**Kick-off: tracked rescue robot with a manipulator arm**

Urban search-and-rescue teams want a remotely driven tracked robot that goes into damaged buildings first, finds casualties and moves light obstacles. We build to order, two a year, each for one customer.

**It must**
- pass an 850 mm clear doorway and turn round on a 1.2 m square landing
- fit a vehicle bay 1.6 m long and 1.0 m high, arm folded and ready to drive
- weigh no more than 85 kg, so that a crew can lift it
- climb and descend 45 degree stairs with 200 mm risers, and do 0.5 m/s on the level
- lift its whole body clear of rubble
- hold 5 kg at full reach, at least 800 mm ahead of its own front edge in stair-climbing shape; pick up from the floor and reach 1.5 m high
- grip objects up to 80 mm wide
- show the operator what is ahead, behind and at the hand, in the dark too, and detect body heat and carbon dioxide
- run for one hour on 22.2 V drive batteries that stay in the robot for charging
- stand dust, mud and splashes; it won't be submerged

**Safety.** Emergency stop to ISO 13850. After a stop or a flat battery, the robot stays put on the stairs and neither the arm nor its load comes down.

**Cost.** Aim for €60,000 in parts and labour per robot, and at most €6,000 of tooling for the whole design. Customers repair these themselves, so wearing parts must come out with hand tools.

**Means.** We have our own machine shop, sheet-metal work, welding, printers and electronics bench. Regular suppliers do casting, forging, extrusion, plastics and rubber moulding, composites, gear cutting, heat treatment and coating.

The designer's answer:

**What the stairs and the landing ask**

A 45 degree stair with 200 mm risers has an edge every 283 mm along the slope. A track with 500 mm on the ground may rest on a single edge and rock. On the slope the weight also acts downhill of the middle by its own height, which is at least the axles' 137 mm. Fixed tracks would therefore need 2 x (283 + 137) = 840 mm on the ground. That makes a robot of about 1,114 x 536 mm, which sweeps a 1,236 mm circle on a 1,200 mm landing.

So the main tracks stay short, with axles 500 mm apart, and four tracked flippers 341 mm long tilt about those axles. Lowered 1.7 degrees, their undersides line up with the main tracks and give 1,182 mm of support, which is always at least four edges. Upright, they leave a 774 mm base that sweeps 1,065 mm.

I take 102 kg as the load case, robot and payload, because a first sum of the pieces comes out above the target.

**One drive for three tracks a side**

Separate motors for the flipper tracks would add four drives. Instead each end of each axle has a hollow hub carrying the main sprocket and the flipper's root sprocket, so one motor runs all three tracks of a side.

On the stair each side needs 102 x 9.81 x sin 45° / 2 x 0.109 m = 39 N m. A 200 W motor through 102:1 gives 0.405 x 102 x 0.78 = 32 N m continuously and 90 at its peak. A flight of stairs therefore runs above the continuous rating for a short time. The motor's 1 N m brake holds about 102 N m at the hub.

A moulded track belt would need a large mould. Standard 10B roller chain with attachment tabs needs none. Rubber cleats are moulded on aluminium bars and riveted to the tabs, 238 a robot from two small moulds. Slots in the bars lock the rubber in as well as the bond. A jacked plastic shoe takes up slack in each main chain.

**Lifting the body on its flippers**

If each pair carries half the weight with its flippers near level, it needs 500 N x 0.341 m = 171 N m. Four tilt drives would let each flipper move alone, but would double the gearboxes. I use one steel shaft through both hubs of an axle, driven near its middle, and accept that a pair moves together.

A 150 W gearmotor and a 48-tooth worm wheel give 0.177 x 66 x 0.72 x 48 x 0.45 = 182 N m. The lead angle is atan(2/24) = 4.8 degrees, low enough to hold at rest. Shaking can still make such a worm creep, so the motor has a brake.

With the 400 N m peak all on one flipper, the 20 mm waist of the shaft sees 16T/πd³ = 255 MPa in shear, which calls for quenched and tempered 42CrMo4. The gearbox stands between the floor and a brace from wall to wall, 155 mm apart.

**Where the arm stands, and how it folds**

Shoulder to grip is 435 + 395 + 150 of slide + 370 = 1,350 mm. With the shoulder over the middle of the hull, only 632 mm would lie ahead of the flippers. On the nose, 266 mm further forward, it is 898 mm.

The arm folds back over the deck and the forearm returns above it. The last 150 mm come from a ball-screw slide. A fixed forearm of that length would push the folded hand past the flippers.

**Three arm joints from one set of parts**

The payload alone puts 5 x 9.81 x 1.35 = 66 N m on the shoulder. With the arm's own weight I estimate 135 N m, to be confirmed by weighing. Strain-wave reducers would have less play, but three of them would take too much of the budget.

Yaw, shoulder and elbow share one worm set: a bought bronze wheel of 22 teeth, module 3, and a 27 mm steel worm. Motor and 48:1 gearhead give 0.33 x 48 x 0.81 x 22 x 0.52 = 147 N m, rated at 146. The worm's thrust is 146 / 0.033 = 4.4 kN, so it runs in 40 degree angular-contact bearings. At 6.3 degrees this worm can run back, so each motor has a brake.

The shoulder and elbow motors lie back to back inside the upper arm, which serves as their housing.

**Wrist and hand**

Wrist pitch carries 5 x 9.81 x 0.37 = 18 N m of payload plus an estimated 5 of its own weight, against 25 rated. Its worm, at 4.1 degrees, holds itself at rest. Roll has no worm, and an off-centre load would turn it back, so its motor has a brake, good for 0.1 x 103 x 42 / 18 = 24 N m at the hand.

In the gripper one worm turns two wheels, and parallel links keep the fingers square from 0 to 98 mm. At the rated torque each finger presses with 7.5 / 0.07 = 107 N. Five bowed leaves form each outer link.

**Making two a year**

Casting patterns would never pay back. The structure is mostly 6061, milled from plate and block, turned, or laser-cut. The side walls are 10 mm plate pocketed to a 2.5 mm web. Track sprockets, the hubs on the main axles and the fingers are 7075; the flipper and joint shafts and the gears made to our drawings are 42CrMo4.

Arm covers and head shells are printed in PA12, which allows bosses and ribs without a tool. The deck cover, 534 x 270 mm, would be expensive to print, so it is vacuum-formed ABS, with 3 degrees of draft on its sides. Worm wheels, the internal ring gears, chains, bearings and gearmotors are bought.

**Power, cables and stopping**

Two 22.2 V, 10 Ah packs hold 444 Wh for the drives; two 11.1 V, 5 Ah packs hold 111 Wh for the electronics. All lie in side pods between the runs of the main tracks, where their weight is low, and charge through a socket in the tail.

The arm's harness runs up the 16 mm bore of the yaw shaft and through the hollow shoulder, elbow and wrist shafts. Yaw is limited to ±170 degrees, so no slip ring is needed. A loop under the forearm's cover takes up the slide's stroke.

The stop button opens a contactor, the drive supply drops, and every brake closes.

**Building and servicing it**

The flipper gearboxes go on the floor first, complete with their shafts. Each side, with hubs, track gearbox and battery pod, then slides over the shafts. End plates, main tracks, flippers, deck and arm follow. The chains open at their joining links, and pod panels unscrew to free the packs. Worn cleats are drilled off at their rivets, two each. The arm's worm wheels wear too, so each service checks their play.

**Check against the brief**

- Doorway: met, 731 mm over the flipper cleats.
- Landing: met, 1,065 mm with flippers upright and the gripper turned up.
- Vehicle bay: met, about 1,436 mm long and 880 mm high.
- Mass: missed. The pieces add up to an estimated 97 kg against 85. Steel gearing and four tracked flippers are the price of the climbing. No cheap cure takes out 12 kg, so the buyer has to say whether five people may lift it: 97 / 5 = 19 kg each, where 85 kg among four is 21.
- Stairs: to be tested for grip and motor heat, since 39 N m exceeds the continuous rating. Tipping isn't shown: the centre of mass's height plus its downhill offset, arm folded, has to be worked out and stay under 591 - 283 = 308 mm.
- Speed: met, 5.85 rad/s x 0.109 m = 0.64 m/s.
- Lifting the body: to be tested. With the arm on the nose the front pair carries more than half, and 171 N m is already near the rated 180, so its true load has to be worked out. At the 400 N m peak, the nearer bearing of the flipper's worm wheel is estimated to reach its static rating, so it needs a stronger bearing or a lower torque limit.
- 5 kg at full reach: to be tested. The shoulder's estimated 135 N m is close to its rated 146, as is the wrist's 23 to its 25, and I expect some 8 mm of sag at the hand. If weighing shows more than a joint's rating, that joint needs a stronger drive. The distance is met, 898 mm ahead of the front edge.
- Floor and 1.5 m height: met; with the upper arm level at 467 mm, the 765 mm from elbow to grip reach the floor, and upright the straight arm reaches 1,817 mm.
- Grip width: met, 98 mm.
- Sensing: fitted, with four small cameras, a stereo camera, a thermal camera, lamps and a carbon dioxide sensor; range to be tested. With lamps in the head alone, the view behind would stay dark until it turned, so a lamp beside the camera in each end plate lights both views at once. The head's own lamps light the hand while it faces that way. How far these reach is to be tested too.
- One hour, and charging in place: run time to be tested, at a mean below 444 W for the drives, whose real load has to be worked out; charging met.
- Dust and splashes: to be tested. Covers lap and vents are filtered, but the hull isn't watertight.
- Stop and holding: missed, and still to be assessed to ISO 13850. The only stop button is on the robot's tail; the operator's station needs one too, and how it opens the contactor by radio, and what happens when the radio fails, has to be worked out. Tracks, flippers, yaw, shoulder, elbow, slide and wrist roll have brakes; wrist pitch and grip rely on their worms. Shaking can make a worm creep, so these two motors need spring-applied brakes as well; their room among the wrist's leads, their weight and their supply have to be worked out.
- Hand-tool repair: missed in part. Chains and packs come out with hand tools, but cleats need a drill and a rivet set, and pressed bushes and bearings need a press. M5 screws and lock nuts, some 0.7 kg heavier, have to replace the cleats' rivets, and how the nuts get in behind the sprockets has to be worked out. For the rest each robot needs a hand-screwed puller, whose access to every seat has to be worked out, as has the heat that frees the bonded pinions and grip worm.
- Cost: not costed. Parts and labour have to be priced against €60,000, and the two cleat moulds and the deck cover's forming tool against €6,000. The shared joint set, paired flippers, standard chain and lack of casting patterns serve it.

The model that follows has no brakes on wrist pitch and grip, no stop button for the station, no screws in the cleats, no puller, and neither a stronger bearing nor a lower torque limit for the flippers. It can't be released before these are worked in, and the buyer has answered on the weight that results.

design.py (build123d, millimetres) builds the pieces and their assembly, and ends with product, the parts list, where each made piece names the folder of its shop programs. Part 1 of 6:

FILE: design.py
"""Tracked rescue robot: two main tracks, two pairs of flippers, a six-axis arm with gripper and sensor head."""

from collections import namedtuple
from contextlib import contextmanager
from functools import cache, partial
from math import acos, asin, atan2, copysign, cos, degrees, hypot, pi, radians, sin, sqrt, tan

from build123d import *


# ---------------------------------------------------------------- sizes: standard parts
THREAD_PITCH = {2: 0.4, 2.5: 0.45, 3: 0.5, 4: 0.7, 5: 0.8, 6: 1}
CLEARANCE_D = {2: 2.4, 2.5: 2.9, 3: 3.4, 4: 4.5, 5: 5.5, 6: 6.6}
HEAD_D = {2: 3.8, 2.5: 4.5, 3: 5.5, 4: 7, 5: 8.5, 6: 10}  # ISO 4762
COUNTERBORE_D = {2: 4.5, 2.5: 5.5, 3: 6.5, 4: 7.5, 5: 9.5, 6: 11}
KEYS = {6: (2, 2, 1.2), 10: (3, 3, 1.8), 12: (4, 4, 2.5), 17: (5, 5, 3), 20: (6, 6, 3.5), 25: (8, 7, 4), 30: (8, 7, 4)}  # DIN 6885: shaft: width, height, depth in the shaft
BEARINGS = {  # bore, outside, width; the 7 series is angular-contact at 40 degrees, and the 30 series has two such rows
    "30-6": (6, 17, 9), "6900": (10, 22, 6), "6902": (15, 28, 7), "6803": (17, 26, 5), "6804": (20, 32, 7), "6005": (25, 47, 12), "6806": (30, 42, 7),
    "6906": (30, 47, 9), "6909": (45, 68, 12), "6810": (50, 65, 7),
    "708": (8, 22, 7), "71900": (10, 22, 6), "7300": (10, 35, 11), "7003": (17, 35, 10), "7301": (12, 37, 12), "71904": (20, 37, 9)}
LEAD_IN = 0.5
SLIP, PRESS, PIN_PRESS, BEARING_PRESS = 0.05, 0.08, 0.02, 0.01  # off a spigot's diameter; on that of a turned press fit; off a dowel's reamed hole, or on it where the dowel slips in; at a pressed bearing
BONDED = 0.03  # play for retaining compound
Chain = namedtuple("Chain", "pitch roller inside plate height pin tooth")
TRACK_CHAIN = Chain(15.875, 10.16, 9.65, 1.5, 14, 5, 8)  # ISO 606 10B-1
DRIVE_CHAIN = Chain(9.525, 6.35, 5.72, 1.3, 8.2, 3.2, 5.3)  # ISO 606 06B-1
Motor = namedtuple("Motor", "steps pilot screw spots shaft reach key")  # steps: gearhead, motor, brake and encoder, as far as it has them, each (diameter, length)
TRACK_MOTOR = Motor(((52, 49), (50, 108), (44, 22), (36, 16)), (32, 3), 5, (4, 40, 45), 12, 20, (10, 20))
TILT_MOTOR = Motor(((42, 70), (40, 71), (38, 18), (36, 16)), (28, 2), 4, (4, 35, 0), 12, 28, (13, 27))
ARM_MOTOR = Motor(((40, 55), (40, 64), (32, 18), (26, 10)), (26, 2), 4, (4, 34, 0), 10, 26, (8, 22))
PITCH_MOTOR = Motor(((26, 34), (26, 45), (26, 8)), (12, 2), 2.5, (4, 20, 45), 6, 16, (8, 14))
ROLL_MOTOR = Motor(((26, 30), (24, 34), (24, 14), (24, 8)), (12, 2), 3, (2, 19, 90), 6, 14, (8, 14))
GRIP_MOTOR = Motor(((22, 35), (22, 45), (20, 6)), (12, 2), 3, (2, 17, 90), 6, 14, (6, 12))
SLIDE_MOTOR = Motor(((30, 42), (30, 18), (28, 10)), (12, 2), 3, (2, 22, 90), 4, 15, None)

# ---------------------------------------------------------------- sizes: hull and tracks
# A side's frame has x along the hull, y up from the axles and z outward from the middle plane.
AXLE_X, AXLE_Z = 250, 137
NOSE_R, NOSE_ARC = 115, (44, -57)  # nose and tail curve round their axles, from and to so many degrees over the level
FLOOR_Z, WALL_TOP = 46, 213
SHEET, FLOOR_T, DECK_T = 2, 3, 4
DECK_Z = WALL_TOP + DECK_T
WALL_IN, WALL_OUT = 125, 135
WALL_MID, WALL_WEB = (WALL_IN + WALL_OUT) / 2, 2.5
WALL_POCKETS = (  # x and y
    ((-346, -302), (-52, 52)), ((-198, -114), (-44, 58)), ((-68, 198), (-60, 58)), ((302, 346), (-52, 52)),
    ((-314, -196), (-75, -52)), ((-146, -70), (-78, -54)), ((72, 314), (-75, -52)))
FLOOR_SCREWS_X = (-290, -180, -60, 60, 180, 290)
DECK_SCREWS_X = (-310, -180, -30, 30, 180, 310)
DECK_END, END_SCREW_ANGLES = 332, (35, -35)
CAMERA_Y, END_LAMP_Y = -60, -36  # in the nose, and turned about in the tail
CAMERA_D, CAMERA_LENGTH, GAS_SENSOR_LENGTH, LAMP_LENGTH = 12, 19, 15, 11  # barrels of M12 x 0.5
BEZEL, BARREL_NUT = (14, 2), (16, 2.5)  # diameter and thickness
ROOT_TEETH, TIP_TEETH = 43, 39
MAIN_LINKS, FLIPPER_LINKS = 106, 84
MAIN_PLANE, FLIPPER_PLANE = 208, 318.5  # middle of each chain
Cleat = namedtuple("Cleat", "length bar foot crown")  # across the track; widths of its bar, and of its rubber's foot and crown
MAIN_CLEAT, FLIPPER_CLEAT = Cleat(120, 38, 30, 15), Cleat(94, 24, 21, 10)
MAIN_TABS = [(28 + 3 * k) % MAIN_LINKS for k in range(MAIN_LINKS // 3)]  # every third link carries a cleat; the joining link adds a pitch to one gap, in the lower run
FLIPPER_TABS = range(0, FLIPPER_LINKS, 2)
TAB_TOP, BAR_T, CLEAT_TOP = 10.3, 2.5, 28.2  # out from the chain's pitch line
SIPE_PITCH, SIPE_DEPTH = 10.7, 5
RIVET_Z, RIVET_D, RIVET_WINDOW = 15.9, 5.3, 10  # ISO 606 K1 attachment of a 10B chain; a 5 mm rivet swells to fill its holes as it is set
KEY_W, KEY_START, KEY_END, KEY_HEAD = 5, 27, 4, (1, 1)  # two slots a side in a cleat's bar: width, and ends from its middle and from its tip; lap and height of the rubber behind them
HUB_BEARINGS_Z, HUB_PILOT = (132, 169), 3
HUB_START = HUB_BEARINGS_Z[0] - HUB_PILOT
HUB_BORE, BUSH_D, BUSH_Z = 26, 29, (300, 323)
INNER_BUSH = (28, 15)  # ISO 3547, outside and length
HOUSING_BOLTS, MAIN_BOLTS, ROOT_BOLTS, WHEEL_BOLTS, TIP_BOLTS = 86, 70, 40, 36, 46  # circles of six
POD_X, POD_Y, POD_T, POD_OUT = 95, 65, 8, 260
POD_WALL_SCREWS_X, PANEL_SCREWS_X, GUIDE_SCREWS_X = (-60, 0, 60), (-85, 85), (-50, 50)
POD_END_X = 89
JACKS_X, JACK_LENGTH, JACK_SOCKET = (-38, 38), 80, 20  # the screws that raise a main track's tension shoe
PANEL_T = 4
PANEL_POCKET = (78, 58, 1.5)  # half length, half height and depth
BIG_PACK, SMALL_PACK = (160, 58, 62), (160, 48, 26)
PACKS_AT = ((0, -26, 182), (0, -26, 236))
PACK_SOCKETS = {BIG_PACK: (20, 5), SMALL_PACK: (53, 3)}  # x and half width
CRADLE_T, PAD_T = 20, 8
PAD_X = POD_END_X - (SHEET + PAD_T) / 2
CRADLE_X = PAD_X - (PAD_T + CRADLE_T) / 2

# ---------------------------------------------------------------- sizes: flippers
FLIPPER_LENGTH, REAR_DROOP = 341.2, 1.7
PLATE_T, INNER_PLATE_Z, OUTER_PLATE_Z = 8, 285, 344
PLATE_ROOT_R, PLATE_TIP_R, PLATE_TIP_X = 61, 51, 362
SPACERS = {"Root spacer": (146, 41), "Tip spacer": (231, 36)}  # along the flipper, pitch of the three screws
SPACER_T = 10
FLANGE_D, FLANGE_HOLES, FLANGE_BOLTS = 88, 58, 104
TIP_SLOT_W, TENSION_X = 22, 408
RELIEF_W, RELIEF_DEPTH = 4, 1.2
PLATE_POCKETS = (((66, 138), (-50, 50)), ((154, 223), (-48, 48)), ((239, 311), (-46, 46)), ((317, 384), (17, 41)), ((317, 384), (-41, -17)))  # x and y
PLATE_POCKET_DEPTH = 5
TILT_SHAFT_D, TILT_SQUARE, TILT_SHOULDER, TILT_END = 25, 20, 323.3, 350.5
WAISTS, WAIST_D, WAIST_RAMP = ((-296, -148), (-125, -70), (15, 125), (148, 296)), 20, 7  # between the shaft's seats

# ---------------------------------------------------------------- sizes: gearing
# half: the housing's length from the wheel's axis to the motor, and short: what it lacks of that on the other side; rim: the wheel's outside over its pitch circle, in modules
WormSet = namedtuple("WormSet", "module teeth worm_d face hub hub_d bore half thread front rear rim short", defaults=(1.25, 0))
TILT_SET = WormSet(2, 48, 24, 20, 32, 44, 25, 60, 44, "7301", "71904")
ARM_SET = WormSet(3, 22, 27, 22, 40, 46, 30, 47, 36, "7300", "7003", rim=1.5)
WRIST_SET = WormSet(1.25, 34, 17.5, 12.5, 18, 30, 20, 31, 22, "708", "71900", rim=1.5, short=4)
GRIP_SET = WormSet(1, 20, 12, 10, 10, None, 4.05, 0, 20, None, None)
WORM_BACKLASH = 0.11  # modules
TILT_BOSS = 16  # the flipper wheel's hub is so much longer on one side, for its keys
TILT_PLANE = -30
TILT_FACE_SCREWS, ARM_FACE_SCREWS = (25, 17), (25, 22)  # half pitches
PITCH_FACE_SCREWS, PITCH_FACE_ROWS = 12, (-10.5, 20)  # half pitch across the worm; rows, from the worm toward the wheel
TILT_LID_SCREWS = (30, 90, 150, 210, 330)
TILT_FEET = (38, 14)
BRACE_Y, BRACE_W, BRACE_END_SCREWS_X, BRACE_SCREWS = (64, 72), 44, (-9, 9), ((-14, -17), (14, -17), (-14, 5), (14, 5))
SHOE_X, SHOE_SCREWS_X, SHOE_SCREWS_Y, SHOE_TRAVEL = -170, (-10, 10), -56, 22  # under the drive chain
SUN_TEETH, PLANET_TEETH, RING_TEETH, PLANET_MODULE = 18, 27, 72, 1
PINION_TEETH, SPUR_TEETH, SPUR_MODULE = 20, 60, 1.25
DRIVE_TEETH, WHEEL_TEETH, DRIVE_LINKS, DRIVE_CENTRES = 19, 30, 58, 158.5
SUN_X = DRIVE_CENTRES - AXLE_X
SPUR_CENTRES = SPUR_MODULE * (PINION_TEETH + SPUR_TEETH) / 2
PLANET_CIRCLE = PLANET_MODULE * (SUN_TEETH + PLANET_TEETH)
MOTOR_PLATE_Z, SPUR_CASE_Z, RING_Z, CARRIER_Z, DRIVE_PLANE = 48, 56, 79.5, 90.5, 115.65
RING_D, CASE_R, CASE_BOLTS, CASE_FEET = 98, 51, 89, (10, 44)

# ---------------------------------------------------------------- sizes: deck
COVER_FRONT, COVER_REAR, COVER_Y = -201, 330, 122  # at the top of its flange
COVER_CROWN = (375, 355, 297)  # top at the front, at x = 90 and at the rear
COVER_WALL, COVER_POCKET, BAY_DEPTH, BAY_R = 6, 4, 3.5, 3
COVER_FOOT = DECK_Z + COVER_WALL
COVER_EDGE, COVER_SHOULDER, COVER_TAIL_R = 8, 16, 24  # radii round its front, along its sides and over its tail
VENTS_Y, VENTS_Z, VENT_D, MOTOR_SLOT = range(-35, 46, 10), range(DECK_Z + 20, DECK_Z + 54, 10), 7, 43
COVER_DRAFT, COVER_LEAN = 3, 5  # of its sides and tail; of its front, past which the turret swings
COVER_BAYS, BAYS_Z, COVER_GROOVE = ((-164, -86), (-78, -7), (1, 70), (78, 147), (155, 222), (230, 306)), 266, (-175, 6, 2)  # groove: x, width and depth
PEDESTAL_X, PEDESTAL_Y, PEDESTAL_TOP = (-326, -204), 90, 259
PEDESTAL_SCREWS = [(x, y) for x in (-314, -216) for y in (-78, 78)]
GUARD_Y, GUARD_R, GUARD_CENTRE = (93, 124), 82, (-250, 198)
GUARD_SCREWS = ((-308, 108), (-216, 108))
STOP_BUTTON_AT, SWITCH_AT, CHARGE_AT = (-70, 248), (68, 254), (92, 238)  # y and z in the tail
BOARD_SIZE, BOARD_AT, BOARD_HOLES, BOARD_LIFT, BOARD_T = (110, 80), (144, -62), (50, 35), 9, 1.6
DECK_UNITS = {  # length, width, height, places
    "Motor controller": (56, 56, 32, ((-158, -76), (-158, 0), (-158, 76), (-84, -76), (-84, 76))),
    "Drive fuses": (36, 72, 22, ((-84, -10),)),
    "Inertial unit": (36, 30, 18, ((262, -92),)),
    "Computer": (112, 104, 48, ((12, -56),)),
    "Radio": (90, 60, 26, ((12, 72),)),
    "Converter": (50, 22, 14, ((118, 28), (118, 56), (118, 84), (186, 56), (186, 84))),
    "Contactor": (44, 40, 42, ((262, 70),)),
    "Fuse block": (72, 40, 26, ((259, 0),)),
    "Branch fuses": (44, 20, 22, ((184, -5),)),
    "Terminal strip": (50, 20, 14, ((118, -3),))}
ARM_UNITS = {"Arm controller": (26, 28, 34), "Slide controller": (32, 20, 10), "Wrist controller": (48, 26, 16)}
SOCKETS = {"Motor controller": 3, "Inertial unit": 1, "Computer": 6, "Radio": 2, "Converter": 3, "Contactor": 3, "Fuse block": 6, "Branch fuses": 3, "Drive fuses": 6, "Terminal strip": 5, "Arm controller": 4}
SOCKET_W, SOCKET_DEPTH = 15, 3
BOARD_PLUGS = {  # x, y and angle on the main board
    "J1": (-48, 20, 270), "J2": (39.5, 3, 0), "J4": (-12, 32, 0), "J5": (2, 32, 0), "J6": (47, -14, 270), "J7": (-6, -32, 0),
    "J8": (-20, -32, 0), "J9": (-32, -32, 0), "J10": (-47, -14, 270), "J11": (10, -32, 0), "J12": (22, -32, 0), "J13": (35, -32, 0)}
DECK_SLOTS = ((-125, -38), (-125, 38), (8, 18), (186, 18), (200, -70))  # cable ways

# ---------------------------------------------------------------- sizes: arm
YAW_X, YAW_Z, SHOULDER_Z = -266, 302, 467
UPPER_ARM, FOREARM, STROKE, GRIP_X = 435, 395, 150, 370
SHOULDER_ANGLE, FOREARM_ANGLE, WRIST_ANGLE, HEAD_PAN = 13.2, 22.8, 3, 48
JOINT_R, JOINT_HALF, JOINT_BOTTOM, JOINT_ROOM = ARM_SET.half, 26, -66, 76
JOINT_GROOVES_Z, JOINT_GROOVE, JOINT_GROOVE_R = (-13, 0, 13), (3, 1.5), 20  # width and depth; radius at which they run out
LID_D, LID_TOP, LID_BOLTS = 88, 32, 82
SHAFT_FACE, SHAFT_BORE, SHAFT_PILOT, SHAFT_BOLTS, RETAINER_BOLTS = 41, 16, 24, 50, 23
READER_SCREWS, JOINT_CAP_SCREWS = ((30, -8), (30, 8)), ((-22, -58), (22, -58))
YAW_CAP_BOLTS, YAW_FLANGE_BOLTS, YAW_BASE_BOLTS, COLLAR_D, COLLAR_T = 44, 61, 106, 73, 6
ARM_FLANGE_T, BEAM_D, BEAM_NEAR, BEAM_FAR, BEAM_FLAT = 8, 90, 31, -27, 35
BEAM_WAIST, BEAM_NECK, FLANGE_FLAT = 82, (104, 37), 39  # end of the square middle; x and radius of the neck from which each end flares; the flanges' near side
BEAM_DROP = 37  # of the upper arm below its two axes
BEAM_DOWELS = ((22, -10), (22, 10))
BEAM_START = ARM_SET.half + ARM_FLANGE_T
BEAM_LENGTH = UPPER_ARM - 2 * BEAM_START
BULGE_R, BULGE_TIP_R, BULGE_LENGTH, BULGE_Z = 30, 22, 84, 9  # the cone over each motor
BEAM_COVER_SCREWS = [(x, y) for x in (-102, 102) for y in (-21, 21)]
TURRET_W, TURRET_BASE, TURRET_TOP, TURRET_OUT, TURRET_R, TURRET_WAY_Z = 72, 352, 381, 66, 42, 368
TURRET_GROOVES_Z, TURRET_RINGS_Y = (49, 58), (-109, -101, -93)
TURRET_CAP_SCREWS = ((8, 35), (-35, 0), (-26, -42), (-24, -86), (24, -86))
FOREARM_W, FOREARM_END, FOREARM_FLOOR, FOREARM_TOP, FOREARM_COVER = 72, 362, 47, 100, 20
FOREARM_LUGS = [(x, y) for x in (18, 158, 300) for y in (-40, 40)]
SLIDER_START, SLIDER_W, SLIDER_Z, SLIDER_HEAD_Z = 96, 48, (63, 92), 38
SCREW_Z, RAIL_START, BLOCKS_X, BLOCK_SCREWS = 79, 104, (275, 339), (10, 12.5)  # MGN15C
RAIL_GAP = 0.5  # between each end of the rail and the slider
RAIL_SCREWS_X = range(RAIL_START + 30, FOREARM_END, 40)
BRACKET_X, BRACKET_SCREWS = (43, 85), ((55, 0), (67, 0))
SLIDER_LID_SCREWS = [(x, y) for x in (104, 240, 356) for y in (-19, 19)]
SLIDE_DRIVER_AT = (150, 21)
WRIST_X, WRIST_Y, WRIST_Z, WRIST_FLOOR, WRIST_BULKHEAD = (-31, 202), (-29, 47), (-31, 35), -20, 157
WRIST_PLANE, WRIST_BOLTS, WRIST_WALL = -1, 30, 3
WRIST_LID_SCREWS = ((-20.5, 19), (26, 19), (-23, -14.5), (26, -15))
WRIST_COVER_SCREWS, WRIST_COVER = ((45, -23), (194, -21), (194, 39)), 27
WRIST_CAMERA_AT, CAMERA_SCREW_AT, WRIST_DRIVER_AT = (36, 0), (194, 0), (92, -10)
KEY_WAY_D = 4  # for the key that drives the pitch motor's upper screws
ROLL_TEETH, ROLL_PINION_TEETH, ROLL_GEAR_X, ROLL_RING_BOLTS = 42, 18, 144, 50  # module 1
ROLL_CENTRES = (ROLL_TEETH + ROLL_PINION_TEETH) / 2
ROLL_MOTOR_X, ROLL_BRACKET_SCREWS = 136, ((170, 0), (182, 0))
INNER_PIVOT, OUTER_PIVOT, LINK, LINK_OPEN, LINK_SHUT = (246, 16), (230, 31), 70, 37, -5.7
GRIP_MOTOR_X, DRIVE_PIN_X, DRIVE_PIN_D, PIN_D = 230, 5.5, 3, 4
THRUST_BEARING, KEEPER_BUSH = (5, 15, 4), (5, 7, 4)  # AXK 0515 with two AS washers
KEEPER_PIN_X, KEEPER_PIN_Y, KEEPER_R = 266, 3.3, 7
GRIP_FORK = GRIP_SET.face + 0.2  # in an inner link, for its wheel
GRIP_WHEEL_TURN = 90 / GRIP_SET.teeth  # a quarter pitch: turned over, the wheel meshes on the worm's other side
NECK_X, NECK_H, NECK_SCREWS = 182, 18, ((0, -18), (0, 18))
NECK_PLATE, NECK_PLATE_T = ((-56, 19), (-26, 26)), 3  # x and y from the pan axis
BRACKET, BRACKET_LEG, BRACKET_LUG = (49, 36, 9.5), 8, 14  # under the head: width, depth and height; widths of its legs and of its middle
HEAD_H, HEAD_FACE, HEAD_BACK, HEAD_WALL = 98, 28, -22, 3
HEAD_OUTLINE = ((48, 47), (68, 42), (76, 32), (79, 23), (88, 16), (88, -12), (76, -24), (68, -36), (39, -40), (28, -49))
WINDOW, WINDOW_Y, THERMAL_W, THERMAL_Y = (107, 22), 25, 15, -21
LAMPS, THERMAL_SCREWS = [(x, y) for x in (-70, 70) for y in (-11, 12)], ((-11, 0), (11, 0))
HEAD_SCREWS, SERVO_SCREWS, STEREO_SCREWS = ((-52, -26), (52, -26), (-63, 30), (63, 30)), ((-5, -19), (19, -19)), ((-25, WINDOW_Y), (25, WINDOW_Y))
REAR_CAMERA_AT, GAS_SENSOR_AT = (-32, -5), (38, -5)
HEAD_HUB, HEAD_HUB_AT, HEAD_INLET_AT, HEAD_LEAD_AT = (32, 16, 7), (3, 6), (-24, -30), (140, 12)


# ---------------------------------------------------------------- features
def polar(r, angle):
    return r * cos(radians(angle)), r * sin(radians(angle))


def circle_of(count, d, start=0):
    return [polar(d / 2, start + k * 360 / count) for k in range(count)]


def corners(a, b):
    return [(i * a, j * b) for i in (-1, 1) for j in (-1, 1)]


def shifted(spots, a, b):
    return [(u + a, v + b) for u, v in spots]


def on(way, level, spots=((0, 0),)):
    """Places on the face that looks toward way ("+Z", "-X", ...); a spot is the other two coordinates, in the order x, y, z."""
    axis = "XYZ".index(way[1])
    normal = [int(way[0] + "1") * (k == axis) for k in range(3)]
    return [Plane((*spot[:axis], level, *spot[axis:]), z_dir=normal).location for spot in spots]


def spun(profile):
    """The solid of a closed (radius, z) profile."""
    return Solid.revolve(Face(Wire.make_polygon([(r, 0, z) for r, z in profile])), 360, Axis.Z)


def sink(places, *profile):
    tool = spun([(0, 0), *((r, -depth) for r, depth in profile), (0, -profile[-1][1])] if profile[-1][0] else [(0, 0), *((r, -depth) for r, depth in profile)])
    add([place * tool for place in places], mode=Mode.SUBTRACT)


def bore(places, d, depth):
    sink(places, (d / 2, 0), (d / 2, depth))


def seat(places, d, depth):
    """A bore that fits, with its lead-in."""
    sink(places, (d / 2 + LEAD_IN, 0), (d / 2, LEAD_IN), (d / 2, depth))


def housed(number):
    """Diameter and depth of the seat that a bearing is pressed into."""
    _, outside, width = BEARINGS[number]
    return outside - BEARING_PRESS, width


def clearance(places, size, depth, counterbore=0):
    r, head = CLEARANCE_D[size] / 2, COUNTERBORE_D[size] / 2
    sink(places, *(((head, 0), (head, counterbore)) if counterbore else ()), (r, counterbore), (r, depth))


def countersunk(places, size, depth):
    r, head = CLEARANCE_D[size] / 2, 1.12 * size  # ISO 10642
    sink(places, (head, 0), (r, head - r), (r, depth))


def tapped(places, size, depth, through=False):
    r, core = size / 2, (size - THREAD_PITCH[size]) / 2
    drilled = depth + 2 * THREAD_PITCH[size]
    sink(places, (r, 0), (r, depth), *(() if through else ((core, depth), (core, drilled), (0, drilled + 0.6 * core))))


def dowel_holes(places, d, depth, pressed=False):
    bore(places, d - PIN_PRESS if pressed else d + PIN_PRESS, depth)


def turned(start, outside, inside=(), edge=LEAD_IN):
    """Revolves steps (diameter, up to z) that begin at z = start, and chamfers their outer corners."""
    def flank(steps):
        return [(d / 2, z) for (d, end), begin in zip(steps, (start, *(s[1] for s in steps))) for z in (begin, end)]
    points = flank(outside) + flank(inside or ((0, outside[-1][1]),))[::-1]
    profile = []
    for before, here, after in zip(points[-1:] + points, points, points[1:] + points[:1]):
        a, b = Vector(before) - Vector(here), Vector(after) - Vector(here)
        size = min(edge, a.length / 3, b.length / 3)
        convex = here[0] > 0 and b.cross(a).Z > 0 and size > 0.1
        profile += [tuple(Vector(here) + v.normalized() * size)[:2] for v in (a, b)] if convex else [here]
    add(spun(profile))


def block(x, y, z, radius=0, mode=Mode.ADD):
    """A block between the limits x, y and z, with its edges along z rounded."""
    with BuildSketch(Plane.XY.offset(z[0])) as plan:
        with Locations((sum(x) / 2, sum(y) / 2)):
            RectangleRounded(x[1] - x[0], y[1] - y[0], radius) if radius else Rectangle(x[1] - x[0], y[1] - y[0])
    extrude(plan.sketch, amount=z[1] - z[0], mode=mode)


def pocket(x, y, z, radius=0):
    block(x, y, z, radius, Mode.SUBTRACT)


def hull_of(a, ra, b, rb):
    """Two circles and their outer tangents."""
    way = degrees(atan2(b[1] - a[1], b[0] - a[0]))
    side = degrees(acos((ra - rb) / hypot(b[0] - a[0], b[1] - a[1])))
    at = lambda centre, r, angle: Vector(centre) + Vector(polar(r, way + angle))
    with BuildSketch() as outline:
        with BuildLine():
            ThreePointArc(at(a, ra, side), at(a, ra, 180), at(a, ra, -side))
            Line(at(a, ra, -side), at(b, rb, -side))
            ThreePointArc(at(b, rb, -side), at(b, rb, 0), at(b, rb, side))
            Line(at(b, rb, side), at(a, ra, side))
        make_face()
    return outline.sketch


def keyway(d, z, count=1):
    """In a hub's bore, toward +x; a second one lies opposite."""
    w, h, t = KEYS[d]
    reach = d / 2 + h - t + 0.2
    pocket((reach * (1 - count), reach), (-w / 2, w / 2), z)


def keyseat(d, z, length, count=1):
    """In a shaft, toward +x, with its middle at z; a second one lies opposite."""
    w, h, t = KEYS[d]
    for side in (1, -1)[:count]:
        with BuildSketch(Plane.YZ.offset(side * (d / 2 - t))) as slot:
            with Locations((0, z)):
                SlotOverall(length, w, rotation=90)
        extrude(slot.sketch, amount=side * h, mode=Mode.SUBTRACT)


def crown_grooves(r, levels, plane=Plane.XY):
    """Grooves over the half of a round that lies toward the plane's +y; they run out as their cutter leaves."""
    width, root = JOINT_GROOVE[0], r - JOINT_GROOVE[1]
    for level in levels:
        with BuildSketch(plane.offset(level - width / 2)) as groove:
            Circle(r + 2)
            Circle(root, mode=Mode.SUBTRACT)
            Rectangle(3 * r, 2 * r, align=(Align.CENTER, Align.MIN), mode=Mode.INTERSECT)
            with Locations((-root - JOINT_GROOVE_R, 0), (root + JOINT_GROOVE_R, 0)):
                Circle(JOINT_GROOVE_R)
        extrude(groove.sketch, amount=width, mode=Mode.SUBTRACT)


def edges_at(shape, axis, level):
    return shape.edges().filter_by(lambda e: all(abs(tuple(e @ t)[axis] - level) < 1e-4 for t in (0, 0.5, 1)))


# ---------------------------------------------------------------- teeth and chains
def all_round(tooth, teeth):
    """The face within so many copies of one tooth's line."""
    face = Face(Wire([edge.rotate(Axis.Z, k * 360 / teeth) for k in range(teeth) for edge in tooth.edges()]))
    return Sketch([face if face.normal_at().Z > 0 else -face])


def gear_outline(module, teeth, thin=0.06, tip=1, root=1.25):
    """Involute teeth of 20 degrees, one of them on +x; thin is the backlash, in modules."""
    r = module * teeth / 2
    base, top, foot = r * cos(radians(20)), r + tip * module, r - root * module
    involute = lambda radius: tan(acos(base / radius)) - acos(base / radius)
    half = lambda radius: degrees((pi / 2 - thin) / teeth + involute(r) - involute(max(radius, base)))
    start = max(base, foot + 0.25 * module)
    flank = [(radius, half(radius)) for radius in (start, (start + top) / 2, top)]
    heel = min(half(start) + degrees(0.12 * module / foot), 170 / teeth)
    with BuildLine(mode=Mode.PRIVATE) as tooth:
        for side in (-1, 1):
            ThreePointArc(*(polar(radius, side * a) for radius, a in flank))
            Line(polar(foot, side * heel), polar(start, side * flank[0][1]))
        Line(polar(top, -flank[2][1]), polar(top, flank[2][1]))
        Line(polar(foot, heel), polar(foot, 360 / teeth - heel))
    return all_round(tooth, teeth)


def meshed(angle, teeth, toward, other_teeth):
    """The angle of the gear that lies in the direction toward from a gear at angle."""
    return toward + 180 - (180 - (toward - angle) * teeth) / other_teeth


def centres(worm_set):
    return (worm_set.module * worm_set.teeth + worm_set.worm_d) / 2


def throated_section(worm_set, z):
    """A worm wheel's outline at z off its middle plane: what a hob of the worm's shape leaves. A tooth lies on +x."""
    m, r, a, pitch = worm_set.module, worm_set.worm_d / 2, centres(worm_set), 360 / worm_set.teeth
    root, top = a - sqrt((r + 1.25 * m) ** 2 - z ** 2), min(a - sqrt(max((r - m) ** 2 - z ** 2, 0)), a - r + worm_set.rim * m)

    def flank(radius, side):
        """The farthest that the hob's thread, which carries the backlash, reaches to that side as the wheel turns."""
        reached = []
        for turn in (radians(k / 4) for k in range(-160, 161)):
            out = a - radius * cos(turn)
            if hypot(out, z) <= r + 1.26 * m:
                thread = m / 2 * atan2(z, out) + side * ((pi / 4 + WORM_BACKLASH / 2) * m - (hypot(out, z) - r) * tan(radians(20)))
                reached.append(side * (turn - (radius * sin(turn) - thread) / (a - r)))
        return radius, pitch / 2 + side * degrees(max(reached))
    flanks = [[flank(root + share * (top - root), side) for share in (0, 0.2, 0.6, 1)] for side in (-1, 1)]
    at = lambda k, spot: polar(spot[0], spot[1] + k * pitch)
    with BuildLine(mode=Mode.PRIVATE) as tooth:
        Polyline(at(0, flanks[0][1]), at(0, flanks[0][0]), at(0, flanks[1][0]), at(0, flanks[1][1]))
        Line(at(0, flanks[1][3]), at(1, flanks[0][3]))
        for side in flanks:
            ThreePointArc(*(at(0, spot) for spot in side[1:]))
    return all_round(tooth, worm_set.teeth)


def worm_wheel_teeth(worm_set):  # the throat runs straight between five sections
    loft([Pos(0, 0, z) * throated_section(worm_set, z) for z in (worm_set.face * k / 4 for k in range(-2, 3))], ruled=True)


def worm_groove(worm_set):
    """Half widths of a worm's groove at its root and just over its tip, each with its radius."""
    m, r = worm_set.module, worm_set.worm_d / 2
    return [(r + h * m, pi * m / 4 + h * m * tan(radians(20))) for h in (-1.25, 1.1)]


def worm_thread(worm_set):
    """Cuts a single right-hand start, whose groove passes +x at z = 0."""
    lead = pi * worm_set.module
    (r0, w0), (r1, w1) = worm_groove(worm_set)
    section = Face(Wire.make_polygon([(r0, 0, -w0), (r1, 0, -w1), (r1, 0, w1), (r0, 0, w0)]))
    turn = Solid.sweep(section, Wire([Edge.make_helix(lead, lead, r0)]), is_frenet=True)
    count = int((worm_set.thread / 2 + w1) / lead) + 1
    for k in range(-count, count):
        add(Pos(0, 0, k * lead) * turn, mode=Mode.SUBTRACT)


def pitch_radius(chain, teeth):
    return chain.pitch / 2 / sin(pi / teeth)


def sprocket_outline(chain, teeth):
    """A roller's seat lies on +x."""
    r, seat_r = pitch_radius(chain, teeth), chain.roller / 2 + 0.1
    flank, tip = polar(seat_r, 115), (0.42 * chain.roller, 0.42 * chain.pitch)
    at = lambda k, out, side: Vector(r + out, side).rotate(Axis.Z, k * 360 / teeth)
    with BuildLine(mode=Mode.PRIVATE) as tooth:
        ThreePointArc(at(0, flank[0], -flank[1]), at(0, -seat_r, 0), at(0, *flank))
        Polyline(at(0, *flank), at(0, *tip), at(1, tip[0], -tip[1]), at(1, flank[0], -flank[1]))
    return all_round(tooth, teeth)


def chain_pins(chain, first, second, distance, links, turn=0):
    """Pins round a wheel at the origin and one on +x. The first pin lies on -x, moved on by turn degrees."""
    r1, r2 = pitch_radius(chain, first), pitch_radius(chain, second)
    lean = degrees(asin((r1 - r2) / distance))
    wrap1, wrap2 = first * (0.5 + lean / 180), second * (0.5 - lean / 180)
    run, far = (links - wrap1 - wrap2) / 2, Vector(distance, 0)
    lower = Vector(polar(r1, lean - 90)), far + Vector(polar(r2, lean - 90))
    upper = far + Vector(polar(r2, 90 - lean)), Vector(polar(r1, 90 - lean))

    def pin(s):
        if s <= wrap1:
            return Vector(polar(r1, 90 - lean + s * 360 / first))
        if (s := s - wrap1) <= run:
            return lower[0] + (lower[1] - lower[0]) * (s / run)
        if (s := s - run) <= wrap2:
            return far + Vector(polar(r2, lean - 90 + s * 360 / second))
        return upper[0] + (upper[1] - upper[0]) * ((s - wrap2) / run)
    return [pin((k + wrap1 / 2 + turn * first / 360) % links) for k in range(links)]


def link_places(pins):
    """x runs along each link, and -y out of the loop."""
    return [Pos((a + b) / 2) * Rot(0, 0, degrees(atan2((b - a).Y, (b - a).X))) for a, b in zip(pins, pins[1:] + pins[:1])]


def second_wheel_angle(pins, distance):
    pin = max(pins, key=lambda p: p.X)
    return degrees(atan2(pin.Y, pin.X - distance))


MAIN_PINS = chain_pins(TRACK_CHAIN, ROOT_TEETH, ROOT_TEETH, 2 * AXLE_X, MAIN_LINKS)
FRONT_PINS = chain_pins(TRACK_CHAIN, ROOT_TEETH, TIP_TEETH, FLIPPER_LENGTH, FLIPPER_LINKS)
REAR_PINS = chain_pins(TRACK_CHAIN, ROOT_TEETH, TIP_TEETH, FLIPPER_LENGTH, FLIPPER_LINKS, REAR_DROOP)
DRIVE_PINS = chain_pins(DRIVE_CHAIN, WHEEL_TEETH, DRIVE_TEETH, DRIVE_CENTRES, DRIVE_LINKS)


# ---------------------------------------------------------------- hull
def make_side_wall():
    low, high = FLOOR_Z - AXLE_Z, WALL_TOP - AXLE_Z
    thickness, axles = WALL_OUT - WALL_IN, ((-AXLE_X, 0), (AXLE_X, 0))
    with BuildPart() as wall:
        with BuildSketch(Plane.XY.offset(WALL_IN)) as plan:
            SlotCenterToCenter(2 * AXLE_X, 2 * NOSE_R)
            with Locations((0, (low + high) / 2)):
                Rectangle(4 * AXLE_X, high - low, mode=Mode.INTERSECT)
        extrude(amount=thickness)
        for x, y in WALL_POCKETS:
            pocket(x, y, (WALL_IN, WALL_OUT - WALL_WEB), 10)
        seat(on("+Z", WALL_OUT, axles), BEARINGS["6909"][1], WALL_OUT - HUB_BEARINGS_Z[0])
        bore(on("+Z", WALL_OUT, axles), 60, thickness)
        for axle in axles:
            tapped(on("+Z", WALL_OUT, shifted(circle_of(6, HOUSING_BOLTS), *axle)), 5, thickness, through=True)
        seat(on("-Z", WALL_IN, [(SUN_X, 0)]), *housed("6902"))
        bore(on("-Z", WALL_IN, [(SUN_X, 0)]), 22, 8)
        countersunk(on("+Z", WALL_OUT, shifted(corners(*CASE_FEET), SUN_X, 0)), 4, thickness)
        clearance(on("+Z", WALL_OUT, POD_WALL_SCREWS), 4, thickness)
        countersunk(on("+Z", WALL_OUT, BRACE_END_SCREWS), 4, thickness)
        tapped(on("+Z", WALL_OUT, SHOE_SCREWS), 5, thickness, through=True)
        pocket((-58, 78), (-52, 50), (WALL_IN, WALL_OUT), 10)  # the packs' leads and the other track motor's encoder
        tapped(on("+Y", high, [(x, WALL_MID) for x in DECK_SCREWS_X]), 4, 12)
        tapped(on("-Y", low, [(x, WALL_MID) for x in FLOOR_SCREWS_X]), 4, 10)
        tapped(WALL_END_SCREWS, 4, 10)
    return wall.part


POD_WALL_SCREWS = [(x, side * (POD_Y + POD_T / 2)) for x in POD_WALL_SCREWS_X for side in (-1, 1)]
BRACE_END_SCREWS = [(side * AXLE_X + x, sum(BRACE_Y) / 2) for x in BRACE_END_SCREWS_X for side in (-1, 1)]
SHOE_SCREWS = [(SHOE_X + x, SHOE_SCREWS_Y) for x in SHOE_SCREWS_X]
FLOOR_SCREWS = [(x, side * WALL_MID) for x in FLOOR_SCREWS_X for side in (-1, 1)]
TILT_SCREWS = [(side * (x - AXLE_X), side * (y - TILT_PLANE)) for x, y in corners(*TILT_FEET) for side in (-1, 1)]
DECK_SCREWS = [(x, side * WALL_MID) for x in DECK_SCREWS_X for side in (-1, 1)]
COVER_SCREWS = [(x, y) for x, y in DECK_SCREWS if x > COVER_FRONT]
END_SCREWS = [(angle, side * WALL_MID) for angle in END_SCREW_ANGLES for side in (-1, 1)]
WALL_END_SCREWS = [Pos(x, 0, WALL_MID) * Rot(0, 0, turn + angle) * on("+X", NOSE_R)[0] for x, turn in ((AXLE_X, 0), (-AXLE_X, 180)) for angle in END_SCREW_ANGLES]


def make_floor():
    end = AXLE_X + sqrt(NOSE_R ** 2 - (AXLE_Z - FLOOR_Z + FLOOR_T) ** 2) - 0.1  # its lower edge meets the end plate
    with BuildPart() as floor:
        block((-end, end), (-WALL_OUT, WALL_OUT), (-FLOOR_T, 0), 1)
        clearance(on("+Z", 0, FLOOR_SCREWS), 4, FLOOR_T)
        clearance(on("+Z", 0, TILT_SCREWS), 5, FLOOR_T)
    return floor.part


def on_nose(r, spots):
    """Places that look outward from an axle toward -x; a spot is its angle over the level, and y."""
    return [Rot(0, angle, 0) * on("-X", -r, [(y, 0)])[0] for angle, y in spots]


def make_end_plate():
    """Its origin lies on the axle. It runs from the deck's edge round to the floor's, which it laps."""
    at = lambda r, angle: polar(r, 180 - angle)
    with BuildPart() as plate:
        with BuildSketch(Plane.XZ):
            with BuildLine():
                for r in (NOSE_R, NOSE_R + SHEET):
                    ThreePointArc(at(r, NOSE_ARC[0]), at(r, 0), at(r, NOSE_ARC[1]))
                for angle in NOSE_ARC:
                    Line(at(NOSE_R, angle), at(NOSE_R + SHEET, angle))
            make_face()
        extrude(amount=WALL_OUT, both=True)
        clearance(on_nose(NOSE_R + SHEET, END_SCREWS), 4, 2 * SHEET)
        bore(on_nose(NOSE_R + SHEET, [(0, CAMERA_Y), (0, END_LAMP_Y)]), CAMERA_D + 0.2, 2 * SHEET)
    return plate.part


def unit_screws(length, place=(0, 0)):
    """The two ears of an electronic unit."""
    return shifted(((-length / 2 - 4, 0), (length / 2 + 4, 0)), *place)


def make_deck():
    with BuildPart() as deck:
        block((-DECK_END, DECK_END), (-WALL_OUT, WALL_OUT), (-DECK_T, 0), 1)
        clearance(on("+Z", 0, DECK_SCREWS + list(GUARD_SCREWS)), 4, DECK_T)
        clearance(on("+Z", 0, PEDESTAL_SCREWS), 6, DECK_T)
        with BuildSketch():  # cable ways
            with Locations(*DECK_SLOTS):
                SlotOverall(56, 16)
            with Locations((GUARD_CENTRE[0] - 8, sum(GUARD_Y) / 2)):
                SlotOverall(40, 16)
            with Locations((YAW_X, 0)):
                RectangleRounded(90, 110, 10)
            for name in ("Computer", "Radio", "Fuse block", "Contactor"):  # windows under the cool units
                length, width, _, spots = DECK_UNITS[name]
                with Locations(*spots):
                    RectangleRounded(length - 8, width - 10, 8)
            with Locations(BOARD_AT):
                RectangleRounded(2 * BOARD_HOLES[0] - 12, BOARD_SIZE[1], 8)
        extrude(amount=-DECK_T, mode=Mode.SUBTRACT)
        for length, _, _, places in DECK_UNITS.values():
            tapped(on("+Z", 0, [spot for place in places for spot in unit_screws(length, place)]), 3, DECK_T, through=True)
        tapped(on("+Z", 0, shifted(corners(*BOARD_HOLES), *BOARD_AT)), 3, DECK_T, through=True)
    return deck.part


def pod_plate(jacks):
    """Roof or floor of a battery pod. It lies on z = 0, the pod's inside; y runs outward."""
    with BuildPart() as plate:
        block((-POD_X, POD_X), (WALL_OUT, POD_OUT), (0, POD_T))
        for side in (-1, 1):  # grooves for the pod's ends
            pocket((side * POD_END_X - 1.1, side * POD_END_X + 1.1), (WALL_OUT, POD_OUT), (0, 1))
        for y in ((152, 194), (222, 246)):
            pocket((-78, 78), y, (0, POD_T - 2), 8)
        if jacks:
            tapped(on("+Z", POD_T, [(x, MAIN_PLANE) for x in JACKS_X]), 6, POD_T, through=True)
        else:
            clearance(on("+Z", POD_T, [(x, MAIN_PLANE) for x in GUIDE_SCREWS_X]), 4, POD_T)
        tapped(on("-Y", WALL_OUT, [(x, POD_T / 2) for x in POD_WALL_SCREWS_X]), 4, 11.5)
        tapped(on("+Y", POD_OUT, [(x, POD_T / 2) for x in PANEL_SCREWS_X]), 4, 10)
    return plate.part


def make_pod_plate():
    return pod_plate(jacks=False)


def make_pod_roof():
    return pod_plate(jacks=True)


def make_pod_end():
    with BuildPart() as end:
        block((WALL_OUT + 0.2, POD_OUT - 0.2), (-POD_Y - 0.9, POD_Y + 0.9), (-1, 1))
    return end.part


PANEL_SCREWS = [(x, side * (POD_Y + POD_T / 2)) for x in PANEL_SCREWS_X for side in (-1, 1)]


def make_pod_panel():
    with BuildPart() as panel:
        block((-POD_X, POD_X), (-POD_Y - POD_T - 3, POD_Y + POD_T + 3), (0, PANEL_T), 3)
        for y in (-56, -28, 28, 56):
            pocket((-POD_X, POD_X), (y - 1.75, y + 1.75), (PANEL_T - 1, PANEL_T))
        pocket(*((-half, half) for half in PANEL_POCKET[:2]), (0, PANEL_POCKET[2]), 10)
        countersunk(on("+Z", PANEL_T, PANEL_SCREWS), 4, PANEL_T)
    return panel.part


GUIDE_FOOT, GUIDE_TOP = POD_Y + POD_T, pitch_radius(TRACK_CHAIN, ROOT_TEETH) - TRACK_CHAIN.roller / 2 - 0.3


def guide_outline():
    with BuildSketch() as plan:
        half = [(POD_X, GUIDE_FOOT), (POD_X + 40, GUIDE_TOP - 12), (POD_X + 40, GUIDE_TOP - 5), (POD_X + 15, GUIDE_TOP)]
        Polygon(*half, *((-x, y) for x, y in half[::-1]), align=None)
        fillet(plan.vertices().group_by(Axis.Y)[-1], 40)
    return plan.sketch


def make_chain_guide():
    with BuildPart() as guide:
        extrude(guide_outline(), amount=TRACK_CHAIN.tooth / 2, both=True)
        tapped(on("-Y", GUIDE_FOOT, [(x, 0) for x in GUIDE_SCREWS_X]), 4, 14)
    return guide.part

def make_tension_shoe():
    """Two jack screws raise it under the upper run: 47 mm of lift take up one pitch, and then a cranked link shortens the chain."""
    with BuildPart() as shoe:
        extrude(guide_outline(), amount=TRACK_CHAIN.tooth / 2, both=True)
        block((JACKS_X[0] - 12, JACKS_X[1] + 12), (GUIDE_FOOT, GUIDE_TOP - 6), (-9, 9))
        bore(on("-Y", GUIDE_FOOT, [(x, 0) for x in JACKS_X]), 6.2, JACK_SOCKET)
    return shoe.part


SHOE_T = 16


def make_drive_shoe():
    """It slides up in its slots, against the drive chain's lower run."""
    share = (SHOE_X + AXLE_X) / DRIVE_CENTRES
    run = (1 - share) * pitch_radius(DRIVE_CHAIN, WHEEL_TEETH) + share * pitch_radius(DRIVE_CHAIN, DRIVE_TEETH)
    top, low = -run - DRIVE_CHAIN.height / 2 - 0.6, SHOE_SCREWS_Y - SHOE_TRAVEL - 8
    with BuildPart() as shoe:
        with BuildSketch(Plane.XY.offset(WALL_IN - SHOE_T)):
            with BuildLine():
                ThreePointArc((SHOE_X - 19, top - 6), (SHOE_X, top), (SHOE_X + 19, top - 6))
                Polyline((SHOE_X + 19, top - 6), (SHOE_X + 19, low), (SHOE_X - 19, low), (SHOE_X - 19, top - 6))
            make_face()
            with Locations(*shifted(SHOE_SCREWS, 0, -SHOE_TRAVEL / 2)):
                SlotCenterToCenter(SHOE_TRAVEL, CLEARANCE_D[5], rotation=90, mode=Mode.SUBTRACT)
        extrude(amount=SHOE_T)
    return shoe.part


def pod_section():
    return Pos((WALL_OUT + POD_OUT) / 2, 0) * RectangleRounded(POD_OUT - WALL_OUT, 2 * POD_Y, 8)


def make_pack_pad():
    section = pod_section()
    with BuildPart() as pad:
        extrude(section, amount=PAD_T / 2, both=True)
    return pad.part


def make_pack_cradle():
    section = pod_section()
    with BuildPart() as cradle:
        with BuildSketch():
            add(section)
            for (_, height, width), (_, y, z) in zip((BIG_PACK, SMALL_PACK), PACKS_AT):
                with Locations((z, y)):
                    Rectangle(width - 1, height - 1, mode=Mode.SUBTRACT)
        extrude(amount=CRADLE_T / 2, both=True)
    return cradle.part


# ---------------------------------------------------------------- hubs and sprockets, about their axle
SPROCKET_Z = MAIN_PLANE - TRACK_CHAIN.tooth / 2, FLIPPER_PLANE - TRACK_CHAIN.tooth / 2  # inner faces: main, flipper


def make_hub_housing():
    _, outside, width = BEARINGS["6909"]
    lip = HUB_BEARINGS_Z[1] + width
    with BuildPart() as housing:
        turned(WALL_OUT, ((98, WALL_OUT + 6), (76, lip + 3)), ((outside, lip), (60, lip + 3)))
        clearance(on("+Z", WALL_OUT + 6, circle_of(6, HOUSING_BOLTS)), 5, 6)
    return housing.part


def make_hub_spacer():
    _, outside, width = BEARINGS["6909"]
    with BuildPart() as spacer:
        turned(HUB_BEARINGS_Z[0] + width, ((outside - 0.2, HUB_BEARINGS_Z[1]),), ((62, HUB_BEARINGS_Z[1]),))
    return spacer.part


def make_inner_spacer():
    """As long as the outer rings' spacer, so that the screws clamp the inner rings and not the balls."""
    journal, _, width = BEARINGS["6909"]
    with BuildPart() as spacer:
        turned(HUB_BEARINGS_Z[0] + width, ((51, HUB_BEARINGS_Z[1]),), ((journal + 0.1, HUB_BEARINGS_Z[1]),))
    return spacer.part


HUB_DOWELS = circle_of(2, WHEEL_BOLTS, 30)


def make_hub():
    journal, _, width = BEARINGS["6909"]
    start, end = HUB_START, SPROCKET_Z[1]
    with BuildPart() as hub:
        turned(start, ((journal, HUB_BEARINGS_Z[1] + width), (51, SPROCKET_Z[0] - 9), (84, SPROCKET_Z[0]), (54 - SLIP, SPROCKET_Z[0] + 10),
                       (38, INNER_PLATE_Z - 5), (53.5, INNER_PLATE_Z), (BEARINGS["6810"][0], INNER_PLATE_Z + 8), (49.5, end)),
               ((INNER_BUSH[0], start + INNER_BUSH[1]), (HUB_BORE, BUSH_Z[0]), (BUSH_D, end)))
        tapped(on("-Z", start, circle_of(6, WHEEL_BOLTS)), 5, 15.5)
        dowel_holes(on("-Z", start, HUB_DOWELS), 5, 9, pressed=True)
        tapped(on("-Z", SPROCKET_Z[0] - 9, circle_of(6, MAIN_BOLTS)), 6, 9, through=True)
        tapped(on("+Z", end, circle_of(6, ROOT_BOLTS)), 5, 13.5)
    return hub.part


def make_tilt_bush():
    with BuildPart() as bush:
        turned(BUSH_Z[0], ((BUSH_D + PRESS, SPROCKET_Z[1]), (BUSH_D - SLIP, BUSH_Z[1])), ((TILT_SHAFT_D + 0.15, BUSH_Z[1]),))  # the bore closes by half as it is pressed in
    return bush.part


RETAINER_Z = HUB_START - 6


def hub_pilot():
    """It centres on the hub's journal, and its rim bears on the inner ring."""
    seat(on("+Z", HUB_BEARINGS_Z[0]), BEARINGS["6909"][0] + SLIP, HUB_PILOT + 0.2)
    clearance(on("+Z", HUB_START, circle_of(6, WHEEL_BOLTS)), 5, 20)


def make_hub_retainer():
    with BuildPart() as retainer:
        turned(RETAINER_Z, ((52, HUB_BEARINGS_Z[0]),), ((HUB_BORE, HUB_BEARINGS_Z[0]),))
        hub_pilot()
    return retainer.part


def make_chain_wheel():
    back = DRIVE_PLANE - DRIVE_CHAIN.tooth / 2
    with BuildPart() as wheel:
        extrude(Pos(0, 0, back) * sprocket_outline(DRIVE_CHAIN, WHEEL_TEETH), amount=DRIVE_CHAIN.tooth)
        with BuildSketch(Plane.XY.offset(back)):
            Circle(52 / 2)
        extrude(amount=HUB_BEARINGS_Z[0] - back)
        bore(on("+Z", HUB_BEARINGS_Z[0]), HUB_BORE, 20)
        hub_pilot()
        dowel_holes(on("+Z", HUB_START, HUB_DOWELS), 5, 20)
    return wheel.part


def spoked_sprocket(teeth, spokes, spoke_w, corner, hub_d, bore_d, bolts, size):
    rim = pitch_radius(TRACK_CHAIN, teeth) - 16
    with BuildSketch() as windows:
        Circle(rim)
        Circle(hub_d / 2, mode=Mode.SUBTRACT)
        with PolarLocations(0, spokes, 15):
            Rectangle(rim + 1, spoke_w, align=(Align.MIN, Align.CENTER), mode=Mode.SUBTRACT)
        fillet(windows.vertices(), corner)
    with BuildPart() as sprocket:
        extrude(sprocket_outline(TRACK_CHAIN, teeth), amount=TRACK_CHAIN.tooth)
        extrude(windows.sketch, amount=TRACK_CHAIN.tooth, mode=Mode.SUBTRACT)
        seat(on("-Z", 0), bore_d, TRACK_CHAIN.tooth)
        clearance(on("+Z", TRACK_CHAIN.tooth, circle_of(6, bolts)), size, TRACK_CHAIN.tooth)
    return sprocket.part


def make_main_sprocket():
    return spoked_sprocket(ROOT_TEETH, 6, 10, 10, 90, 54, MAIN_BOLTS, 6)


def make_root_sprocket():
    return spoked_sprocket(ROOT_TEETH, 6, 9, 10, 70, BUSH_D, ROOT_BOLTS, 5)


def make_tip_sprocket():
    return spoked_sprocket(TIP_TEETH, 8, 6, 5.5, 62, 36, TIP_BOLTS, 4)


# ---------------------------------------------------------------- cleats: x along the chain, -y outward
def cleat_slots(size, lap=0):
    reach = size.length / 2 - KEY_END
    with BuildSketch(Plane.XZ.offset(TAB_TOP)) as slots:
        with GridLocations(size.foot / 2, KEY_START + reach, 2, 2):
            Rectangle(KEY_W + 2 * lap, reach - KEY_START + 2 * lap)
    return slots.sketch


def cleat_bar(size):
    with BuildPart() as bar:
        with BuildSketch(Plane.XZ.offset(TAB_TOP)):
            Rectangle(size.bar, size.length)
            with Locations((0, -RIVET_Z), (0, RIVET_Z)):
                Circle(RIVET_D / 2, mode=Mode.SUBTRACT)
        extrude(amount=BAR_T)
        extrude(cleat_slots(size), amount=BAR_T, mode=Mode.SUBTRACT)
    return bar.part


def cleat(size):
    """It is bonded to its bar, and passes through the slots to a head on the bar's back."""
    foot = TAB_TOP + BAR_T
    with BuildPart() as rubber:
        with BuildSketch():
            Polygon((-size.foot / 2, -foot), (-size.crown / 2, -CLEAT_TOP), (size.crown / 2, -CLEAT_TOP), (size.foot / 2, -foot), align=None)
        extrude(amount=size.length / 2, both=True)
        with BuildSketch(Plane.XZ.offset(CLEAT_TOP - SIPE_DEPTH)):
            with GridLocations(0, SIPE_PITCH, 1, 2 * int(size.length / SIPE_PITCH / 2)):
                Rectangle(size.foot, 3.5)
            with Locations((0, -RIVET_Z), (0, RIVET_Z)):
                Rectangle(size.foot, RIVET_WINDOW)
        extrude(amount=SIPE_DEPTH, mode=Mode.SUBTRACT)
        with BuildSketch(Plane.XZ.offset(CLEAT_TOP - SIPE_DEPTH)):  # a window for the rivet set
            with Locations((0, -RIVET_Z), (0, RIVET_Z)):
                Rectangle(RIVET_WINDOW, RIVET_WINDOW)
        extrude(amount=foot + SIPE_DEPTH - CLEAT_TOP, mode=Mode.SUBTRACT)
        extrude(cleat_slots(size), amount=BAR_T)
        extrude(cleat_slots(size, KEY_HEAD[0]), amount=-KEY_HEAD[1])
    return rubber.part


def make_main_cleat_bar():
    return cleat_bar(MAIN_CLEAT)


def make_flipper_cleat_bar():
    return cleat_bar(FLIPPER_CLEAT)


def make_main_cleat():
    return cleat(MAIN_CLEAT)


def make_flipper_cleat():
    return cleat(FLIPPER_CLEAT)


# ---------------------------------------------------------------- flippers: x toward the tip
SPACER_SCREWS = [(x, k * pitch) for x, pitch in SPACERS.values() for k in (-1, 0, 1)]
RELIEF = (  # stiffening flutes of the upper half; the lower half mirrors them
    ((62, 48), (72, 37), (100, 41)), ((66, 0), (66, 20), (74, 28), (92, 28), (134, 7)), ((108, 43), (156, 17)), ((104, 33), (150, 9)),
    ((160, 0), (166, 11), (186, 11)), ((180, 42), (190, 32), (208, 32)), ((184, 22), (194, 19), (214, 19)),
    ((214, 0), (219, 10), (244, 12), (276, 30)), ((250, 0), (274, 15)), ((278, 41), (300, 41), (318, 34)),
    ((288, 0), (292, 18), (308, 30)), ((330, 43), (338, 35), (376, 33), (394, 18)))


def relief_paths():
    return [[(x, side * y) for x, y in path] for path in RELIEF for side in (-1, 1)]


def flipper_plate(root_d, bearing=None):
    """Its outer face is z = PLATE_T."""
    with BuildSketch(Plane.XY.offset(PLATE_T)) as flutes:
        for path in relief_paths():
            for a, b in zip(path, path[1:]):
                with Locations(Pos((Vector(a) + Vector(b)) / 2) * Rot(0, 0, degrees(atan2(b[1] - a[1], b[0] - a[0])))):
                    SlotCenterToCenter(hypot(b[0] - a[0], b[1] - a[1]), RELIEF_W)
    with BuildPart() as plate:
        extrude(hull_of((0, 0), PLATE_ROOT_R, (PLATE_TIP_X, 0), PLATE_TIP_R), amount=PLATE_T)
        chamfer(edges_at(plate.part, 2, PLATE_T), 1.5)
        extrude(flutes.sketch, amount=-RELIEF_DEPTH, mode=Mode.SUBTRACT)
        pocket((FLIPPER_LENGTH - 22, FLIPPER_LENGTH + 36), (-TIP_SLOT_W / 2, TIP_SLOT_W / 2), (0, PLATE_T), 3.5)
        pocket((TENSION_X, TENSION_X + 20), (-6.5, 6.5), (0, PLATE_T), 2.5)
        clearance(on("+X", TENSION_X, [(0, PLATE_T / 2)]), 4, 32)
        countersunk(on("+Z", PLATE_T, SPACER_SCREWS), 5, PLATE_T)
        for x, y in PLATE_POCKETS:
            pocket(x, y, (0, PLATE_POCKET_DEPTH), 9)
        if bearing:
            bore(on("+Z", PLATE_T), root_d, PLATE_T)
            seat(on("+Z", PLATE_T), *housed(bearing))
        else:
            seat(on("+Z", PLATE_T), root_d, PLATE_T)
            countersunk(on("+Z", PLATE_T, circle_of(6, FLANGE_BOLTS, 30)), 5, PLATE_T)
    return plate.part


def make_outer_plate():
    return flipper_plate(FLANGE_D)


def make_inner_plate():
    return flipper_plate(60, "6810")


def flipper_spacer(pitch):
    """It lies flat: x runs across the flipper, y along the row of screws."""
    half = PLATES_HALF
    with BuildPart() as spacer:
        block((-half, half), (-pitch - 6, pitch + 6), (-SPACER_T / 2, SPACER_T / 2))
        for y in ((7, pitch - 7), (7 - pitch, -7)):
            pocket((7 - half, half - 7), y, (-SPACER_T / 2, SPACER_T / 2), 6)
        for way, x in (("-X", -half), ("+X", half)):
            tapped(on(way, x, [(k * pitch, 0) for k in (-1, 0, 1)]), 5, 13.5)
    return spacer.part


def make_root_spacer():
    return flipper_spacer(SPACERS["Root spacer"][1])


def make_tip_spacer():
    return flipper_spacer(SPACERS["Tip spacer"][1])


CAP_T, TONGUE_END, AXLE_PILOT = 4, 26, (10, 5)
CAP_FLUTES = [(polar(10, a), polar(r, a)) for a, r in ((0, 24), (50, 22), (130, 22), (180, 31), (230, 22), (310, 22))]


def make_tip_cap():
    """Its tongue slides in the plate's slot; the tension screw draws it toward +x."""
    with BuildPart() as cap:
        with BuildSketch(Plane.XY.offset(PLATE_T)) as plan:
            with Locations((-4.5, 0)):
                Rectangle(69, 47)
            fillet(plan.vertices().group_by(Axis.X)[0], 23)
            fillet(plan.vertices().group_by(Axis.X)[-1], 11)
        extrude(amount=CAP_T)
        chamfer(edges_at(cap.part, 2, PLATE_T + CAP_T), 1)
        with BuildSketch(Plane.XY.offset(PLATE_T + CAP_T)):
            for a, b in CAP_FLUTES:
                SlotCenterPoint(((a[0] + b[0]) / 2, (a[1] + b[1]) / 2), b, RELIEF_W)
        extrude(amount=-0.6, mode=Mode.SUBTRACT)
        block((-13, TONGUE_END), (0.1 - TIP_SLOT_W / 2, TIP_SLOT_W / 2 - 0.1), (0, PLATE_T), 4)
        seat(on("-Z", 0), AXLE_PILOT[0], AXLE_PILOT[1] + 0.5)
        countersunk(on("+Z", PLATE_T + CAP_T), 5, PLATE_T)
        tapped(on("+X", TONGUE_END, [(0, PLATE_T / 2)]), 4, 17)
    return cap.part


TIP_HUB_HALF, PLATES_HALF = 16, (OUTER_PLATE_Z - INNER_PLATE_Z - PLATE_T) / 2
TIP_AXLE_END = PLATES_HALF + AXLE_PILOT[1]


def make_tip_axle():
    journal, _, width = BEARINGS["6902"]
    half, inner, pilot, end = PLATES_HALF, TIP_HUB_HALF - width, AXLE_PILOT[0] - SLIP, TIP_AXLE_END
    with BuildPart() as axle:
        turned(-end, ((pilot, -half), (journal, -inner), (18, inner), (journal, half), (pilot, end)))
        tapped(on("+Z", end) + on("-Z", -end), 5, 11)
    return axle.part


def make_tip_sleeve():
    """It keeps a bearing's inner ring against the axle's collar, and with it the hub."""
    with BuildPart() as sleeve:
        turned(TIP_HUB_HALF, ((19, PLATES_HALF - 0.1),), ((BEARINGS["6902"][0] + 0.1, PLATES_HALF - 0.1),), edge=0.3)
    return sleeve.part
